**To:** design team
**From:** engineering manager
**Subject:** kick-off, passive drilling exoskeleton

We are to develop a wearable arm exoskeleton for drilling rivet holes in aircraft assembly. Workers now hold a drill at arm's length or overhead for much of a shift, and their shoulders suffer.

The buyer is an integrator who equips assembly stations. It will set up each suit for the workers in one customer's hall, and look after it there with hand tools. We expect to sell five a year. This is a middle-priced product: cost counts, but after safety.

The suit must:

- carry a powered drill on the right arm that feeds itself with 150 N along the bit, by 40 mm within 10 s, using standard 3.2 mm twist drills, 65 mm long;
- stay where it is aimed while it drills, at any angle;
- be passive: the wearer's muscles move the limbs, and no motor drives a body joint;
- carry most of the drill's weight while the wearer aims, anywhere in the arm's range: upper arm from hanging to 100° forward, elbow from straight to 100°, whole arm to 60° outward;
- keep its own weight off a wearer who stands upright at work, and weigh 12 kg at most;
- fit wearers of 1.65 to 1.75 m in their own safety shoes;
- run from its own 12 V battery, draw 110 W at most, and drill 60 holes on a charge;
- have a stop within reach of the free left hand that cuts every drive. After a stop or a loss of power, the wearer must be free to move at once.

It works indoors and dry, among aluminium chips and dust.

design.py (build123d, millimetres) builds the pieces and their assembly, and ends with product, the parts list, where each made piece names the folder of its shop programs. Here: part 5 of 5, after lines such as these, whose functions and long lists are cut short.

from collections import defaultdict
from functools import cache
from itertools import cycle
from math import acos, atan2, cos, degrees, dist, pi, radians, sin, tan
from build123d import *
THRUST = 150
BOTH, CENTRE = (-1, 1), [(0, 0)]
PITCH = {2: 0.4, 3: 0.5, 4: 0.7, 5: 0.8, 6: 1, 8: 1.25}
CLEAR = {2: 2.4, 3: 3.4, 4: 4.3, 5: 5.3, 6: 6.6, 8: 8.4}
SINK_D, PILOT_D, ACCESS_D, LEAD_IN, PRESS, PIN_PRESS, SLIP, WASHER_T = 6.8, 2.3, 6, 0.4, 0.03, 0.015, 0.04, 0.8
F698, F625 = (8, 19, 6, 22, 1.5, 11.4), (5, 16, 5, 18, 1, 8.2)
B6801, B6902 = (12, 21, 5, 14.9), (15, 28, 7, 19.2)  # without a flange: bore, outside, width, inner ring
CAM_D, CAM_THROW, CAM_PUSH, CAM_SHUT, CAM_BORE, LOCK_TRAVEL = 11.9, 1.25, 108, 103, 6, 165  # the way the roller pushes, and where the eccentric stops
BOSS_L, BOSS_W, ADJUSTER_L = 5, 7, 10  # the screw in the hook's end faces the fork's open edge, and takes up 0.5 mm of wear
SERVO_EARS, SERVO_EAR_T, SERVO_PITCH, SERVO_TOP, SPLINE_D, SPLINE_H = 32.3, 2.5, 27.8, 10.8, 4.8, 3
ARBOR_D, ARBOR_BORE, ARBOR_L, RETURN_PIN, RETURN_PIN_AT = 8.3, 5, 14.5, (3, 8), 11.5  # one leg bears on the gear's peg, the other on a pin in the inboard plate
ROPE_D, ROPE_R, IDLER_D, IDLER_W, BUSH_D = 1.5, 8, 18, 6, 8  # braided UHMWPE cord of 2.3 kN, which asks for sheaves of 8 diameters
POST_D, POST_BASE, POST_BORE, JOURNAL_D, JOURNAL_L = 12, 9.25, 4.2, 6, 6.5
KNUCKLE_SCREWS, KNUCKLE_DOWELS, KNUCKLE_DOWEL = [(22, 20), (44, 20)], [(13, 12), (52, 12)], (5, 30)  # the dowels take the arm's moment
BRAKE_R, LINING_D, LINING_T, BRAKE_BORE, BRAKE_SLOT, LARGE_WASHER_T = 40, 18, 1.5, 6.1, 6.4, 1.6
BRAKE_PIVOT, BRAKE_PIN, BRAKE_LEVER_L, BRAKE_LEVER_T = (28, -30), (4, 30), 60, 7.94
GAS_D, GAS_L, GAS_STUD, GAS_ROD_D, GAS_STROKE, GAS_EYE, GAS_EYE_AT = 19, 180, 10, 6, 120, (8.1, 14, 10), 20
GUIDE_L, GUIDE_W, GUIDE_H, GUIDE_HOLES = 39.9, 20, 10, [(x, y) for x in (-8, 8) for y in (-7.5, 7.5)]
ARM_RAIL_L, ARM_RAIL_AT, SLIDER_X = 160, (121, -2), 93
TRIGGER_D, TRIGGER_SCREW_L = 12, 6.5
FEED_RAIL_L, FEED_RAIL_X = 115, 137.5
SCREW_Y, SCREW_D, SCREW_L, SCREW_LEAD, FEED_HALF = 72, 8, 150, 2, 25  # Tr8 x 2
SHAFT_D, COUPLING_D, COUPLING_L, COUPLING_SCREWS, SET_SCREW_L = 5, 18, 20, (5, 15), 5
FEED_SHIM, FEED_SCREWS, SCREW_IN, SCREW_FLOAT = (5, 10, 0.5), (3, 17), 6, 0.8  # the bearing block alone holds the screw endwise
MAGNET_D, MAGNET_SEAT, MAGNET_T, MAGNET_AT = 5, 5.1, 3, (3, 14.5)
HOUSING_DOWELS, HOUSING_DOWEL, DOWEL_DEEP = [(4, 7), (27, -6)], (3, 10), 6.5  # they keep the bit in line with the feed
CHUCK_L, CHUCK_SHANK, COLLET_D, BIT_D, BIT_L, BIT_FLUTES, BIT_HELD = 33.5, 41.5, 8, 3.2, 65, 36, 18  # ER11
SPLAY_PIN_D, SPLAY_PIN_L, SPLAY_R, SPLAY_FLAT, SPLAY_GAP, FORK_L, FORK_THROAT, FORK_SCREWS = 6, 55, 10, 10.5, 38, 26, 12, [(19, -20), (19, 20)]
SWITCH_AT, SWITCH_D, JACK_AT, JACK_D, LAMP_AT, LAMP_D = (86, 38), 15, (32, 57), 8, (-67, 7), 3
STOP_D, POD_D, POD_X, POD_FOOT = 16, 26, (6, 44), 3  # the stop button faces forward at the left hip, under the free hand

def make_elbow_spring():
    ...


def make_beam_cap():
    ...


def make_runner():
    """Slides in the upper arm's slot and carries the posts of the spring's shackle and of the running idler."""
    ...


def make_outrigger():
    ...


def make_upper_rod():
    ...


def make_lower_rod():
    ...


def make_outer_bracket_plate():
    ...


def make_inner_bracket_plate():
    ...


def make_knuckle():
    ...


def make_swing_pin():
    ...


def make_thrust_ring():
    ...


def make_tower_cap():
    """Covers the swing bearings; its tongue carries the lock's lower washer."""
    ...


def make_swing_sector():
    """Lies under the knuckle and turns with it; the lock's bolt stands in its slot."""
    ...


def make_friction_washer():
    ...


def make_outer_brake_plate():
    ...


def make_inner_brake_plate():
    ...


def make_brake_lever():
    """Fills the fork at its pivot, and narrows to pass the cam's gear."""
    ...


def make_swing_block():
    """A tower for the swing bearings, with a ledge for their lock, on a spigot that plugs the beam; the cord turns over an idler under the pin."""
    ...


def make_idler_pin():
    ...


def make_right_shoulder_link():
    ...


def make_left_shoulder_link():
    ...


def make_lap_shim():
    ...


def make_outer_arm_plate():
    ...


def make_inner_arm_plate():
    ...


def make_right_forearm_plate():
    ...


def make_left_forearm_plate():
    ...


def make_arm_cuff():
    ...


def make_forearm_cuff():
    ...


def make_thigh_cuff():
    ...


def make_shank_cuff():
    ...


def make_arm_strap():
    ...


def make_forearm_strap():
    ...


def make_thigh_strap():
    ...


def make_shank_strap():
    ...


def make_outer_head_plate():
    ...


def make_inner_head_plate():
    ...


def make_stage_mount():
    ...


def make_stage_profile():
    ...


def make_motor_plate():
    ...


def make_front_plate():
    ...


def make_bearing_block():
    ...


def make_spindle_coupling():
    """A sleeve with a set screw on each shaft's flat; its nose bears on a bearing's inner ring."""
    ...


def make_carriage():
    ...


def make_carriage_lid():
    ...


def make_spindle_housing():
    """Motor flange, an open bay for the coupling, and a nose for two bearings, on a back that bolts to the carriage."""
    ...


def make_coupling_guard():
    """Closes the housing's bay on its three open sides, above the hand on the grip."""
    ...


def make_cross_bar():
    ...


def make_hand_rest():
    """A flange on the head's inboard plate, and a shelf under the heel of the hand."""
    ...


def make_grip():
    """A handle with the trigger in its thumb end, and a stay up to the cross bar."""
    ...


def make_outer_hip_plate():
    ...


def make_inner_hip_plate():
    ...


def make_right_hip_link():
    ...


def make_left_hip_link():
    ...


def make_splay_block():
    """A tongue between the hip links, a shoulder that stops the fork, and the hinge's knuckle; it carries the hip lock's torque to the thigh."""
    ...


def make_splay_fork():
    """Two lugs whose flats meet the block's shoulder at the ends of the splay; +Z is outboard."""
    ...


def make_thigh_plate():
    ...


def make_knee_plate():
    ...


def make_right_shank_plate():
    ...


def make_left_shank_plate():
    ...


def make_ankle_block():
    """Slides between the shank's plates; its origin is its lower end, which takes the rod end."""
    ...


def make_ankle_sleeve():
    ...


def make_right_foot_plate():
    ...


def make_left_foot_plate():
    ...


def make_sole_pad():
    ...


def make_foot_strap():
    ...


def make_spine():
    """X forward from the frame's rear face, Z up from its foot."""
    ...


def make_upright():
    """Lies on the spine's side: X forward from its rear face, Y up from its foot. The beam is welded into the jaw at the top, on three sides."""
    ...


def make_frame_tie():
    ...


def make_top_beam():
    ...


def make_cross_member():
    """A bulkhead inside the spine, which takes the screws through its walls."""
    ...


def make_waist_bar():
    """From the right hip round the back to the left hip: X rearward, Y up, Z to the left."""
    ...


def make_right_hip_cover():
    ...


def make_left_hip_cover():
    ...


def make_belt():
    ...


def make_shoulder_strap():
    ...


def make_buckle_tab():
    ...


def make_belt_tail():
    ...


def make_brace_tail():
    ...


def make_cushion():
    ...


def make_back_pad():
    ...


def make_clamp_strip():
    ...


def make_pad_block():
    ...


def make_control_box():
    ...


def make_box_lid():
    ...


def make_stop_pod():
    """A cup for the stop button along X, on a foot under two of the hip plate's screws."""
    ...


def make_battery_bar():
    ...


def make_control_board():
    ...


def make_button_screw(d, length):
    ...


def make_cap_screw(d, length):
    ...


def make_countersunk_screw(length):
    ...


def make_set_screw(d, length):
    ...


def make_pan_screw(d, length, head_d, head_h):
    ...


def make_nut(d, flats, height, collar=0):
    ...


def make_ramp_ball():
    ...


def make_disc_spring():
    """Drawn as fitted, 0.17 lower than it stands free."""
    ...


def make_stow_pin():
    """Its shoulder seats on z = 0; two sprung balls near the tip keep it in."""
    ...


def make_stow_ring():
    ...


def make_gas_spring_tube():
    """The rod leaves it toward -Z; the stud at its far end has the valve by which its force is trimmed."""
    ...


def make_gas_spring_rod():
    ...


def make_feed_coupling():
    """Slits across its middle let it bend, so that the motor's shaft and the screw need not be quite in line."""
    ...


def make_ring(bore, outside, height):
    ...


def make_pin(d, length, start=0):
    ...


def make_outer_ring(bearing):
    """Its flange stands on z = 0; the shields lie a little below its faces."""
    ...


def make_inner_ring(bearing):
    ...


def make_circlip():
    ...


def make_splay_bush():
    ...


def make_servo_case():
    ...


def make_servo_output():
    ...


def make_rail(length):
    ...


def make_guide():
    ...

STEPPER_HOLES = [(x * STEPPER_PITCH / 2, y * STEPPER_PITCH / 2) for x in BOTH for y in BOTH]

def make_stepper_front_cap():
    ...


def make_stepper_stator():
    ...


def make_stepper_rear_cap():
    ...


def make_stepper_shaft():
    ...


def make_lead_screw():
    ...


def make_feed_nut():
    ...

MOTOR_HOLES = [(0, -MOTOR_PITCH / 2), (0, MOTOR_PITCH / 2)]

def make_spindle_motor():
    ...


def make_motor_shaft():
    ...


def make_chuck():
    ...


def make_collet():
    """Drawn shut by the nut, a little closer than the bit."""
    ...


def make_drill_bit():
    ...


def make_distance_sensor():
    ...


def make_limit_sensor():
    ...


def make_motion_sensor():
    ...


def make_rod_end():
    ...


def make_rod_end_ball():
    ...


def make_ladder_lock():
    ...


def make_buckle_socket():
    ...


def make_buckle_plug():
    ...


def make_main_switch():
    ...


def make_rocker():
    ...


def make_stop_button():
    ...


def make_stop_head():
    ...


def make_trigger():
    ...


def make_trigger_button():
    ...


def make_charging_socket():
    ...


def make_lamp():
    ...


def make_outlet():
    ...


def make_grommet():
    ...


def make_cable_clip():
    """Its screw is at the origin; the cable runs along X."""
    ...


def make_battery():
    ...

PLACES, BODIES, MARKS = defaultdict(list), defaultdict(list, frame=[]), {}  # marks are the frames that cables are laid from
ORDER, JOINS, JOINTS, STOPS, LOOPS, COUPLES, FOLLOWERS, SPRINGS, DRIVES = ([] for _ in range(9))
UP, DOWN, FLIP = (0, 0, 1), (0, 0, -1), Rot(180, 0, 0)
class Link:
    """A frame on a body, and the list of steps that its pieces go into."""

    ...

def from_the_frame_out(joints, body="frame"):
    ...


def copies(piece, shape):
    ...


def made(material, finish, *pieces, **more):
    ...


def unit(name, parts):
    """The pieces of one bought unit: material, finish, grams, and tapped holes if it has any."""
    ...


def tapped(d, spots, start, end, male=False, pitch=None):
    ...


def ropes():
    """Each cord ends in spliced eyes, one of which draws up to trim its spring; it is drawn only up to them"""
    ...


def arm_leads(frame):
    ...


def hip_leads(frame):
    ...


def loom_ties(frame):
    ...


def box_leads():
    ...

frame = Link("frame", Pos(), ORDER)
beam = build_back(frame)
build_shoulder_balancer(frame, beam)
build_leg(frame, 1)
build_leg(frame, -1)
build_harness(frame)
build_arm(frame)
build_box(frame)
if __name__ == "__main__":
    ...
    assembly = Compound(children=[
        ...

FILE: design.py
        *copies("Elbow spring", make_elbow_spring()),  # Elbow spring
        *copies("Beam cap", make_beam_cap()),  # Beam cap
        *copies("Runner", make_runner()),  # Runner
        *copies("Outrigger", make_outrigger()),  # Outrigger
        *copies("Upper rod", make_upper_rod()),  # Upper rod
        *copies("Lower rod", make_lower_rod()),  # Lower rod
        *copies("Outer bracket plate", make_outer_bracket_plate()),  # Outer bracket plate
        *copies("Inner bracket plate", make_inner_bracket_plate()),  # Inner bracket plate
        *copies("Knuckle", make_knuckle()),  # Knuckle
        *copies("Swing pin", make_swing_pin()),  # Swing pin
        *copies("Thrust ring", make_thrust_ring()),  # Thrust ring
        *copies("Tower cap", make_tower_cap()),  # Tower cap
        *copies("Swing sector", make_swing_sector()),  # Swing sector
        *copies("Friction washer", make_friction_washer()),  # Friction washer
        *copies("Outer brake plate", make_outer_brake_plate()),  # Outer brake plate
        *copies("Inner brake plate", make_inner_brake_plate()),  # Inner brake plate
        *copies("Brake lever", make_brake_lever()),  # Brake lever
        *copies("Swing block", make_swing_block()),  # Swing block
        *copies("Idler pin", make_idler_pin()),  # Idler pin
        *copies("Right shoulder link", make_right_shoulder_link()),  # Right shoulder link
        *copies("Left shoulder link", make_left_shoulder_link()),  # Left shoulder link
        *copies("Lap shim", make_lap_shim()),  # Lap shim
        *copies("Outer arm plate", make_outer_arm_plate()),  # Outer arm plate
        *copies("Inner arm plate", make_inner_arm_plate()),  # Inner arm plate
        *copies("Right forearm plate", make_right_forearm_plate()),  # Right forearm plate
        *copies("Left forearm plate", make_left_forearm_plate()),  # Left forearm plate
        *copies("Arm cuff", make_arm_cuff()),  # Arm cuff
        *copies("Forearm cuff", make_forearm_cuff()),  # Forearm cuff
        *copies("Thigh cuff", make_thigh_cuff()),  # Thigh cuff
        *copies("Shank cuff", make_shank_cuff()),  # Shank cuff
        *copies("Arm strap", make_arm_strap()),  # Arm strap
        *copies("Forearm strap", make_forearm_strap()),  # Forearm strap
        *copies("Thigh strap", make_thigh_strap()),  # Thigh strap
        *copies("Shank strap", make_shank_strap()),  # Shank strap
        *copies("Outer head plate", make_outer_head_plate()),  # Outer head plate
        *copies("Inner head plate", make_inner_head_plate()),  # Inner head plate
        *copies("Stage mount", make_stage_mount()),  # Stage mount
        *copies("Stage profile", make_stage_profile()),  # Stage profile
        *copies("Motor plate", make_motor_plate()),  # Motor plate
        *copies("Front plate", make_front_plate()),  # Front plate
        *copies("Bearing block", make_bearing_block()),  # Bearing block
        *copies("Spindle coupling", make_spindle_coupling()),  # Spindle coupling
        *copies("Carriage", make_carriage()),  # Carriage
        *copies("Carriage lid", make_carriage_lid()),  # Carriage lid
        *copies("Spindle housing", make_spindle_housing()),  # Spindle housing
        *copies("Coupling guard", make_coupling_guard()),  # Coupling guard
        *copies("Cross bar", make_cross_bar()),  # Cross bar
        *copies("Hand rest", make_hand_rest()),  # Hand rest
        *copies("Grip", make_grip()),  # Grip
        *copies("Outer hip plate", make_outer_hip_plate()),  # Outer hip plate
        *copies("Inner hip plate", make_inner_hip_plate()),  # Inner hip plate

        *copies("Right hip link", make_right_hip_link()),  # Right hip link
        *copies("Left hip link", make_left_hip_link()),  # Left hip link
        *copies("Splay block", make_splay_block()),  # Splay block
        *copies("Splay fork", make_splay_fork()),  # Splay fork
        *copies("Thigh plate", make_thigh_plate()),  # Thigh plate
        *copies("Knee plate", make_knee_plate()),  # Knee plate
        *copies("Right shank plate", make_right_shank_plate()),  # Right shank plate
        *copies("Left shank plate", make_left_shank_plate()),  # Left shank plate
        *copies("Ankle block", make_ankle_block()),  # Ankle block
        *copies("Ankle sleeve", make_ankle_sleeve()),  # Ankle sleeve
        *copies("Right foot plate", make_right_foot_plate()),  # Right foot plate
        *copies("Left foot plate", make_left_foot_plate()),  # Left foot plate
        *copies("Sole pad", make_sole_pad()),  # Sole pad
        *copies("Foot strap", make_foot_strap()),  # Foot strap
        *copies("Spine", make_spine()),  # Spine
        *copies("Upright", make_upright()),  # Upright
        *copies("Top beam", make_top_beam()),  # Top beam
        *copies("Cross member", make_cross_member()),  # Cross member
        *copies("Frame tie", make_frame_tie()),  # Frame tie
        *copies("Waist bar", make_waist_bar()),  # Waist bar
        *copies("Right hip cover", make_right_hip_cover()),  # Right hip cover
        *copies("Left hip cover", make_left_hip_cover()),  # Left hip cover
        *copies("Belt", make_belt()),  # Belt
        *copies("Shoulder strap", make_shoulder_strap()),  # Shoulder strap
        *copies("Buckle tab", make_buckle_tab()),  # Buckle tab
        *copies("Belt tail", make_belt_tail()),  # Belt tail
        *copies("Brace tail", make_brace_tail()),  # Brace tail
        *copies("Cushion", make_cushion()),  # Cushion
        *copies("Back pad", make_back_pad()),  # Back pad
        *copies("Clamp strip", make_clamp_strip()),  # Clamp strip
        *copies("Pad block", make_pad_block()),  # Pad block
        *copies("Control box", make_control_box()),  # Control box
        *copies("Box lid", make_box_lid()),  # Box lid
        *copies("Stop pod", make_stop_pod()),  # Stop pod
        *copies("Battery bar", make_battery_bar()),  # Battery bar
        *copies("Control board", make_control_board()),  # Control board
        *copies("Ankle bolt", make_button_screw(8, 35)),  # Ankle bolt
        *copies("Button screw M3x6", make_button_screw(3, 6)),  # Button screw M3x6
        *copies("Button screw M3x10", make_button_screw(3, 10)),  # Button screw M3x10
        *copies("Button screw M3x20", make_button_screw(3, 20)),  # Button screw M3x20
        *copies("Button screw M3x16", make_button_screw(3, 16)),  # Button screw M3x16
        *copies("Black screw M4x10", make_button_screw(4, 10)),  # Black screw M4x10
        *copies("Button screw M4x10", make_button_screw(4, 10)),  # Button screw M4x10
        *copies("Button screw M4x12", make_button_screw(4, 12)),  # Button screw M4x12
        *copies("Black screw M4x14", make_button_screw(4, 14)),  # Black screw M4x14
        *copies("Button screw M4x14", make_button_screw(4, 14)),  # Button screw M4x14
        *copies("Button screw M4x16", make_button_screw(4, 16)),  # Button screw M4x16
        *copies("Button screw M4x20", make_button_screw(4, 20)),  # Button screw M4x20
        *copies("Button screw M4x25", make_button_screw(4, 25)),  # Button screw M4x25
        *copies("Button screw M4x30", make_button_screw(4, 30)),  # Button screw M4x30
        *copies("Button screw M4x40", make_button_screw(4, 40)),  # Button screw M4x40
        *copies("Black screw M5x10", make_button_screw(5, 10)),  # Black screw M5x10
        *copies("Black screw M5x14", make_button_screw(5, 14)),  # Black screw M5x14
        *copies("Drag bolt", make_cap_screw(6, 60)),  # Drag bolt
        *copies("Cap screw M3x6", make_cap_screw(3, 6)),  # Cap screw M3x6
        *copies("Cap screw M3x8", make_cap_screw(3, 8)),  # Cap screw M3x8
        *copies("Cap screw M3x10", make_cap_screw(3, 10)),  # Cap screw M3x10
        *copies("Cap screw M3x12", make_cap_screw(3, 12)),  # Cap screw M3x12
        *copies("Cap screw M4x10", make_cap_screw(4, 10)),  # Cap screw M4x10
        *copies("Cap screw M4x16", make_cap_screw(4, 16)),  # Cap screw M4x16
        *copies("Countersunk screw M3x8", make_countersunk_screw(8)),  # Countersunk screw M3x8
        *copies("Set screw", make_set_screw(4, SET_SCREW_L)),  # Set screw
        *copies("Adjusting screw", make_set_screw(3, ADJUSTER_L)),  # Adjusting screw
        *copies("Tapping screw", make_pan_screw(2.9, 9.5, 5.5, 2.4)),  # Tapping screw
        *copies("Trigger screw", make_pan_screw(2.9, TRIGGER_SCREW_L, 5.5, 2.4)),  # Trigger screw
        *copies("Pan screw M2x3", make_pan_screw(2, 3, 4, 1.6)),  # Pan screw M2x3
        *copies("Pan screw M2x6", make_pan_screw(2, 6, 4, 1.6)),  # Pan screw M2x6
        *copies("Socket nut", make_nut(JACK_D, 13, 4)),  # Socket nut
        *copies("Lock nut M4", make_nut(4, 7, 3.7, 1.3)),  # Lock nut M4
        *copies("Lock nut M6", make_nut(6, 10, 5.2, 1.8)),  # Lock nut M6
        *copies("Jam nut M8", make_nut(8, 13, 4)),  # Jam nut M8
        *copies("Lock nut M8", make_nut(8, 13, 6.8, 2.4)),  # Lock nut M8
        *copies("Idler bush", make_ring(JOURNAL_D + 0.02, BUSH_D, IDLER_W)),  # Idler bush
        *copies("Stop nut", make_ring(STOP_D, 20, 4)),  # Stop nut
        *copies("Washer", make_ring(CLEAR[4], 9, WASHER_T)),  # Washer
        *copies("6801 inner ring", make_ring(B6801[0], B6801[3], B6801[2])),  # 6801 inner ring
        *copies("6801 outer ring", make_ring(B6801[3] + 0.4, B6801[1], B6801[2])),  # 6801 outer ring
        *copies("6902 inner ring", make_ring(B6902[0], B6902[3], B6902[2])),  # 6902 inner ring
        *copies("6902 outer ring", make_ring(B6902[3] + 0.4, B6902[1], B6902[2])),  # 6902 outer ring
        *copies("Magnet", make_pin(MAGNET_D, MAGNET_T)),  # Magnet
        *copies("Splay pin", make_pin(SPLAY_PIN_D, SPLAY_PIN_L)),  # Splay pin
        *copies("Knuckle dowel", make_pin(*KNUCKLE_DOWEL)),  # Knuckle dowel
        *copies("Housing dowel", make_pin(*HOUSING_DOWEL)),  # Housing dowel
        *copies("Return pin", make_pin(*RETURN_PIN)),  # Return pin
        *copies("Brake pin", make_pin(*BRAKE_PIN)),  # Brake pin
        *copies("Stow pin", make_stow_pin()),  # Stow pin
        *copies("Stow ring", make_stow_ring()),  # Stow ring
        *copies("Large washer", make_ring(BRAKE_SLOT, LINING_D, LARGE_WASHER_T)),  # Large washer
        *copies("Feed shim", make_ring(*FEED_SHIM)),  # Feed shim
        *copies("Ramp ball", make_ramp_ball()),  # Ramp ball
        *copies("Disc spring", make_disc_spring()),  # Disc spring
        *copies("Gas spring tube", make_gas_spring_tube()),  # Gas spring tube
        *copies("Gas spring rod", make_gas_spring_rod()),  # Gas spring rod
        *copies("Feed coupling", make_feed_coupling()),  # Feed coupling
        *copies("F625 outer ring", make_outer_ring(F625)),  # F625 outer ring
        *copies("F698 outer ring", make_outer_ring(F698)),  # F698 outer ring
        *copies("F625 inner ring", make_inner_ring(F625)),  # F625 inner ring
        *copies("F698 inner ring", make_inner_ring(F698)),  # F698 inner ring
        *copies("Circlip", make_circlip()),  # Circlip
        *copies("Splay bush", make_splay_bush()),  # Splay bush
        *copies("Servo case", make_servo_case()),  # Servo case
        *copies("Servo output", make_servo_output()),  # Servo output
        *copies("Arm rail", make_rail(ARM_RAIL_L)),  # Arm rail
        *copies("Feed rail", make_rail(FEED_RAIL_L)),  # Feed rail
        *copies("Arm guide", make_guide()),  # Arm guide
        *copies("Feed guide", make_guide()),  # Feed guide
        *copies("Stepper front cap", make_stepper_front_cap()),  # Stepper front cap
        *copies("Stepper stator", make_stepper_stator()),  # Stepper stator
        *copies("Stepper rear cap", make_stepper_rear_cap()),  # Stepper rear cap
        *copies("Stepper shaft", make_stepper_shaft()),  # Stepper shaft
        *copies("Lead screw", make_lead_screw()),  # Lead screw
        *copies("Feed nut", make_feed_nut()),  # Feed nut
        *copies("Spindle motor", make_spindle_motor()),  # Spindle motor
        *copies("Motor shaft", make_motor_shaft()),  # Motor shaft
        *copies("Chuck", make_chuck()),  # Chuck
        *copies("Collet", make_collet()),  # Collet
        *copies("Drill bit", make_drill_bit()),  # Drill bit
        *copies("Distance sensor", make_distance_sensor()),  # Distance sensor
        *copies("Limit sensor", make_limit_sensor()),  # Limit sensor
        *copies("Motion sensor", make_motion_sensor()),  # Motion sensor
        *copies("Rod end", make_rod_end()),  # Rod end
        *copies("Rod end ball", make_rod_end_ball()),  # Rod end ball
        *copies("Buckle socket", make_buckle_socket()),  # Buckle socket
        *copies("Buckle plug", make_buckle_plug()),  # Buckle plug
        *copies("Ladder lock", make_ladder_lock()),  # Ladder lock
        *copies("Main switch", make_main_switch()),  # Main switch
        *copies("Rocker", make_rocker()),  # Rocker
        *copies("Stop button", make_stop_button()),  # Stop button
        *copies("Stop head", make_stop_head()),  # Stop head
        *copies("Trigger", make_trigger()),  # Trigger
        *copies("Trigger button", make_trigger_button()),  # Trigger button
        *copies("Charging socket", make_charging_socket()),  # Charging socket
        *copies("Lamp", make_lamp()),  # Lamp
        *copies("Outlet", make_outlet()),  # Outlet
        *copies("Grommet", make_grommet()),  # Grommet
        *copies("Cable clip", make_cable_clip()),  # Cable clip
        *copies("Battery", make_battery()),  # Battery
    ])

    locks = [f"{name} lock" for name in ("swing", "shoulder", "elbow", "wrist", "right hip", "left hip")]
    aimed = {"swing": 30, "shoulder": 55, "elbow": -58, "wrist": 10}
    bit = Link("spindle", PLACES["Drill bit"][0], [])
    BLACK, BRIGHT, WHITE, CREAM = "#1b1c20 paint", "aluminium", "#ececea plastic", "#ead9a8 plastic"
    product = {
        "name": "Passive drilling exoskeleton",
        "yearly": 5,
        "pieces": {
            **made("aluminium 6061-T6", BLACK, "Outer bracket plate", "Inner bracket plate", "Right shoulder link", "Left shoulder link", "Outer arm plate", "Inner arm plate",
                   "Right forearm plate", "Left forearm plate", "Outer head plate", "Inner head plate", "Outrigger", "Upper rod", "Lower rod", "Motor plate", "Front plate",
                   "Cross bar", "Stage mount", "Spindle housing", "Outer hip plate", "Inner hip plate", "Right hip link", "Left hip link", "Thigh plate", "Right shank plate",
                   "Left shank plate", "Knee plate", "Spine", "Upright", "Top beam", "Swing block", "Tower cap", "Outer brake plate", "Inner brake plate", "Beam cap", "Waist bar"),
            **made("aluminium 6061-T6", BRIGHT, "Spacer", "Short spacer", "Knee spacer", "Slim spacer", "Pack spacer", "Idler", "Idler sleeve", "Knuckle", "Anchor bush", "Flange ring", "Bearing block",
                   "Spindle coupling", "Carriage lid", "Splay fork", "Ankle block", "Ankle sleeve", "Cross member", "Frame tie", "Clamp strip", "Battery bar", "Lap shim"),
            **made("aluminium 6061-T6", "#3a3c42 paint", "Carriage"),
            **made("aluminium 6061-T6", "#ead9a8 paint", "Splay block"),
            **made("aluminium 6061-T6", "black anodised aluminium", "Brake lever"),
            **made("aluminium 6063-T6", BRIGHT, "Stage profile"),
            **made("aluminium 7075-T6", BRIGHT, "Lock wheel", "Knee hub"),
            **made("aluminium 5052-H32", BLACK, "Right foot plate", "Left foot plate"),
            **made("stainless steel 303", "stainless steel", "Leaf post", "Anchor pin", "Cam shaft", "Idler post", "Spring post", "Rod post", "Rod bush"),
            **made("alloy steel 42CrMo4", "blackened steel", "Idler pin", "Swing pin"),
            **made("case-hardening steel 16MnCr5", "blackened steel", "Ramp lever"),
            **made("tool steel O1", "blackened steel", "Ramp ring"),
            **made("spring steel", "blackened steel", "Swing sector"),
            **made("phosphor bronze", "bronze", "Fixed leaf"),
            **made("stainless spring steel 301", "stainless steel", "Moving leaf", "Pack shim"),
            **made("stainless steel 304", "stainless steel", "Spring shackle"),
            **made("phenolic laminate", "brown plastic", "Friction washer"),
            **made("brass C360", "brass", "Runner", "Thrust ring"),
            **made("spring steel", "steel", "Elbow spring", "Right return spring", "Left return spring"),
            **made("PA12", "black plastic", "Cam gear", "Mirrored cam gear", "Servo gear", "Coupling guard", "Pad block"),
            **made("PA12", "yellow plastic", "Stop pod"),
            **made("PA12", WHITE, "Right hip cover", "Left hip cover", "Control box", "Arm cuff", "Thigh cuff", "Shank cuff"),
            **made("PA12", CREAM, "Hand rest", "Grip", "Forearm cuff"),
            **made("PETG", WHITE, "Box lid"),
            **made("fabric", "black fabric", "Belt", "Shoulder strap", "Buckle tab", "Belt tail", "Brace tail", "Back pad", "Arm strap", "Forearm strap", "Thigh strap", "Shank strap", "Foot strap"),
            **made("foam", "black foam", "Cushion"),
            **made("rubber", "black rubber", "Sole pad"),
            **made("FR4", "green plastic", "Control board"),
            # Bright screws are A2-70 and black ones class 10.9; those without a lock nut go into metal with thread locker.
            **{piece: {"bought": f"{standard} {piece.split()[-1]}", "finish": finish} for piece in PLACES
               for kind, standard, finish in (("Button", "ISO7380", "stainless steel"), ("Black", "ISO7380", "blackened steel"), ("Cap", "ISO4762", "stainless steel"),
                                              ("Countersunk", "ISO10642", "stainless steel"), ("Pan", "ISO7045", "stainless steel")) if piece.startswith(f"{kind} screw")},
            **{piece: {"bought": standard} for piece, standard in {
                "Tapping screw": "TAPPING 2.9x9.5", "Trigger screw": "TAPPING 2.9x6.5", "Set screw": "ISO4026 M4x5", "Adjusting screw": "ISO4026 M3x10", "Ankle bolt": "ISO7380 M8x35", "Washer": "ISO7089 M4", "Lock nut M4": "ISO10511 M4",
                "Lock nut M6": "ISO7040 M6", "Lock nut M8": "ISO7040 M8", "Jam nut M8": "ISO4035 M8", "Socket nut": "ISO4035 M8x1",
                "Knuckle dowel": "ISO2338 5x30", "Housing dowel": "ISO2338 3x10", "Return pin": "ISO2338 3x8", "Brake pin": "ISO2338 4x30", "Ramp ball": "BALL 3",
                "6801 outer ring": "BEARING 6801", "6801 inner ring": "BEARING 6801", "6902 outer ring": "BEARING 6902", "6902 inner ring": "BEARING 6902",
                "Magnet": "MAGNET 5x3", "Charging socket": "JACK 5.5x2.1", "Lamp": "LED 3"}.items()},
            "Drag bolt": {"bought": "ISO4762 M6x60", "finish": "blackened steel"},
            **unit("disc spring DIN 2093 A, 12.5 x 6.2 x 0.7, 660 N", {"Disc spring": ("spring steel 51CrV4", "phosphated, dark grey", 0.51)}),
            **unit("detent pin 5 x 32 with ring, stainless, 12 kN double shear", {"Stow pin": ("stainless steel 304", "stainless steel", 7.3),
                                                                                  "Stow ring": ("stainless steel 304", "stainless steel", 0.89)}),
            **unit("large or penny washer ISO7093 M6, 18 x 1.6, zinc steel", {"Large washer": ("mild steel", "zinc steel", 2.79)}),
            **unit("shim ring 5 x 10 x 0.5, steel, DIN 988", {"Feed shim": ("steel strip, cold rolled", "steel", 0.231)}),
            **unit("flexible beam coupling 18 x 20, bores 5 and 5, 1 N m", {"Feed coupling": ("aluminium 7075-T6", BRIGHT, 11, [
                {"male": False, "d": 4, "pitch": PITCH[4], "from": [COUPLING_D / 2, 0, z], "to": [SHAFT_D / 2, 0, z]} for z in FEED_SCREWS])}),
            **unit("gas traction spring 6/19 with eye and valve, stroke 120, pulls with 260 N", {
                "Gas spring tube": ("mild steel S235", "black paint", 135, tapped(8, CENTRE, GAS_L, GAS_L + GAS_STUD, True)), "Gas spring rod": ("steel C35", "chrome", 50)}),
            **unit("flanged ball bearing F698ZZ 8 x 19 x 6", {"F698 outer ring": ("bearing steel", "ground steel", 6), "F698 inner ring": ("bearing steel", "ground steel", 2.3)}),
            **unit("flanged ball bearing F625ZZ 5 x 16 x 5", {"F625 outer ring": ("bearing steel", "ground steel", 4), "F625 inner ring": ("bearing steel", "ground steel", 1.3)}),
            "Circlip": {"bought": "shaft circlip DIN 471 8 x 0.8, groove 7.6 x 0.9", "material": "spring steel", "finish": "stainless steel", "grams": 0.235, "flexible": True},
            "Grommet": {"bought": "rubber grommet for a 16 mm hole, 16 x 12, 2 mm panel", "material": "rubber", "finish": "black rubber", "grams": 1.44, "flexible": True},
            **unit("wrapped composite bush 6 x 8 x 6", {"Idler bush": ("mild steel strip with sintered bronze and PTFE lining", "tin-plated steel", 0.99)}),
            **unit("flanged plain bush 6 x 8 x 10, flange 12, plastic, 80 MPa", {"Splay bush": ("filled pa6 with solid lubricant", "dark grey plastic", 0.41)}),
            **unit("hardened dowel pin 6 m6 x 55, steel, ISO 8734", {"Splay pin": ("hardened steel, 60 HRC", "ground steel", 12.2)}),
            **unit("metal-geared micro servo with its horn, 5 V, 0.3 N m", {"Servo case": ("pa6, glass-filled", "#27357a plastic", 13.5),
                                                                              "Servo output": ("pom", "white plastic", 0.3, tapped(2, CENTRE, SERVO_TOP + SPLINE_H, SERVO_TOP - 1.5))}),
            **unit("profile rail and carriage miniature 9, long, 160 long, 2.55 kN", {"Arm rail": ("bearing steel", "blackened steel", 61),
                                                                                      "Arm guide": ("bearing steel", "blackened steel", 26, tapped(3, GUIDE_HOLES, GUIDE_H, GUIDE_H - 3))}),
            **unit("profile rail and carriage miniature 9, long, 115 long, 2.55 kN", {"Feed rail": ("bearing steel", "ground steel", 44),
                                                                                      "Feed guide": ("bearing steel", "ground steel", 26, tapped(3, GUIDE_HOLES, GUIDE_H, GUIDE_H - 3))}),
            **unit("hybrid stepper, NEMA 17, 48 long, with lead socket, 0.55 N m, 1.7 A", {
                "Stepper front cap": ("die-cast aluminium", "aluminium", 26, tapped(3, STEPPER_HOLES, 0, -4.5)), "Stepper stator": ("laminated steel", "black paint", 312.6),
                "Stepper rear cap": ("die-cast aluminium", "aluminium", 27.2), "Stepper shaft": ("stainless steel 303", "ground steel", 4.1)}),
            **unit("lead screw Tr8 x 2, 150 long, machined ends, with brass flange nut", {"Lead screw": ("stainless steel 304", "stainless steel", 42), "Feed nut": ("brass", "brass", 12)}),
            **unit("brushed DC motor 775, 12 V 80 W, 4000 rpm", {"Spindle motor": ("steel", "zinc steel", 325, tapped(4, MOTOR_HOLES, 0, -5.5)), "Motor shaft": ("steel", "ground steel", 5)}),
            **unit("collet chuck ER11, 8 mm shank, with 3.2 mm spring collet", {"Chuck": ("steel", "blackened steel", 55), "Collet": ("spring steel", "ground steel", 5)}),
            **unit("twist drill HSS 3.2 x 65", {"Drill bit": ("tool steel", "ground steel", 3)}),
            **unit("laser distance sensor, 2 degree beam, 5 V 0.1 W", {"Distance sensor": ("ABS", "#c0281e plastic", 10)}),
            **unit("Hall limit sensor 5 V 0.05 W", {"Limit sensor": ("ABS", "black plastic", 1.5)}),
            **unit("motion sensor, 6 axes, 5 V 0.05 W", {"Motion sensor": ("ABS", WHITE, 6)}),
            **unit("lined rod end SA8, M8 stud, 10 kN", {"Rod end": ("zinc steel", "zinc steel", 21.7, tapped(8, CENTRE, -42, -17, True)), "Rod end ball": ("bearing steel", "chrome", 10.3)}),
            **unit("belt buckle for 25 mm webbing, side release, adjusts at its plug", {"Buckle socket": ("pom", "black plastic", 7), "Buckle plug": ("pom", "black plastic", 5)}),
            **unit("ladder lock for 25 mm webbing", {"Ladder lock": ("pom", "black plastic", 3)}),
            **unit("snap-in rocker switch, 18 mm bezel, solder tabs, 3 A 250 V", {"Main switch": ("pa6", "black plastic", 2.5), "Rocker": ("pc", "black plastic", 0.6)}),
            **unit("slim emergency stop switch, M16, solder tabs, 1 NC, 3 A", {
                "Stop button": ("pa6", "black plastic", 10, tapped(STOP_D, CENTRE, -9.5, -0.5, True, 1)), "Stop head": ("pa6", "red plastic", 6),
                "Stop nut": ("pa6", "grey plastic", 1.5, tapped(STOP_D, CENTRE, 0, 4, False, 1))}),
            **unit("hold-to-run thumb switch, plain 12 mm barrel, solder tabs, 2 A", {"Trigger": ("stainless steel 304", "stainless steel", 5), "Trigger button": ("stainless steel 304", "stainless steel", 0.8)}),
            **unit("snap-in feed-through terminal block, 2 x 5 poles, 3.5 mm pitch, 8 A", {"Outlet": ("pa6", "#2fa36b plastic", 8)}),
            **unit("nylon loop clip for a 10 mm loom, screwed on with M4", {"Cable clip": ("pa6", "black plastic", 0.75)}),
            **unit("lithium-ion battery pack 12 V 5 Ah, 20 A, with protection board and thermistor", {"Battery": ("PVC", "blue plastic", 300)}),
        },
        "bodies": dict(BODIES),
        "joins": JOINS,
        "joints": from_the_frame_out(JOINTS),
        "stops": STOPS,
        "loops": LOOPS,
        "couples": COUPLES,
        "followers": FOLLOWERS,
        "springs": SPRINGS,
        "drives": DRIVES,
        "tools": [{"on": "Drill bit-1", "at": bit.point(0, 0, BIT_L), "payload_kg": 0}],  # it carries nothing but its own head
        # Rails. BAT: 12 V pack behind a 15 A fuse, 9 A at most. AUX: BAT behind a 3 A fuse, to the charging socket and the main switch.
        #   SW: AUX through the switch, 2.1 A, to the 5 V converter of the controller and its sensors, and to the stop button.
        #   RUN: SW through the normally closed stop button, 2 A. The button cuts all eight drives, and the return springs open the six locks; the controller reads it.
        #   DRIVE: BAT through the 16 A relay, 6 A. Its coil hangs on RUN through the trigger, so letting go stops the spindle whatever the transistor does.
        # Spindle motor: DRIVE, IRLB3034, a shunt and amplifier by which the controller holds it to 6 A, XT30 plug, two black 1.5 mm2 cores by the outlet and the coil at the hip.
        # Feed stepper: RUN behind a 2 A fuse, A4988 at 1.2 A a phase, four-core lead in the arm's loom.
        # Lock servos: two 5 V 2 A converters on RUN, one for shoulder, elbow and wrist and one for swing and hips; a controller pin and a three-core lead each.
        #   They shut one after another, at 0.7 A each, and hold 0.08 N m at 0.25 A.
        # Trigger and two limit sensors: controller inputs; the trigger shuts the locks, then starts spindle and feed. After a stop it must be pressed anew.
        # Distance sensor and two thigh sensors: 5 V and the I2C bus. Each has its own lead and keyed plug.
        "cables": [*ropes(), *arm_leads(frame), *hip_leads(frame), *loom_ties(frame), *box_leads()],
        "order": ORDER,
        "show": [
            {"move": dict.fromkeys(locks, LOCK_TRAVEL), "seconds": 0.4},
            {"move": {**aimed, "right hip": 11, "right knee": 22, "left hip": -11}, "seconds": 1.8},
            {"move": dict.fromkeys(locks, 0), "seconds": 0.4},
            {"move": {"feed": -FEED_HALF}, "seconds": 0.6},
            {"move": {"feed": FEED_HALF, "spindle": 1080}, "seconds": 2, "steady": True},
            {"move": {"feed": 0, "spindle": 1440}, "seconds": 0.8, "steady": True},
        ],
        "stands": False,
        "mounted": ["Belt-1", "Back pad-1"],  # it is worn, not fixed to anything
        "spec": {"grams": 9500, "volts": 12, "watts": 110,
                 "loads": [{"on": "Drill bit-1", "newtons": THRUST, "way": bit.way(DOWN), "at": bit.point(0, 0, BIT_L)}]},
    }
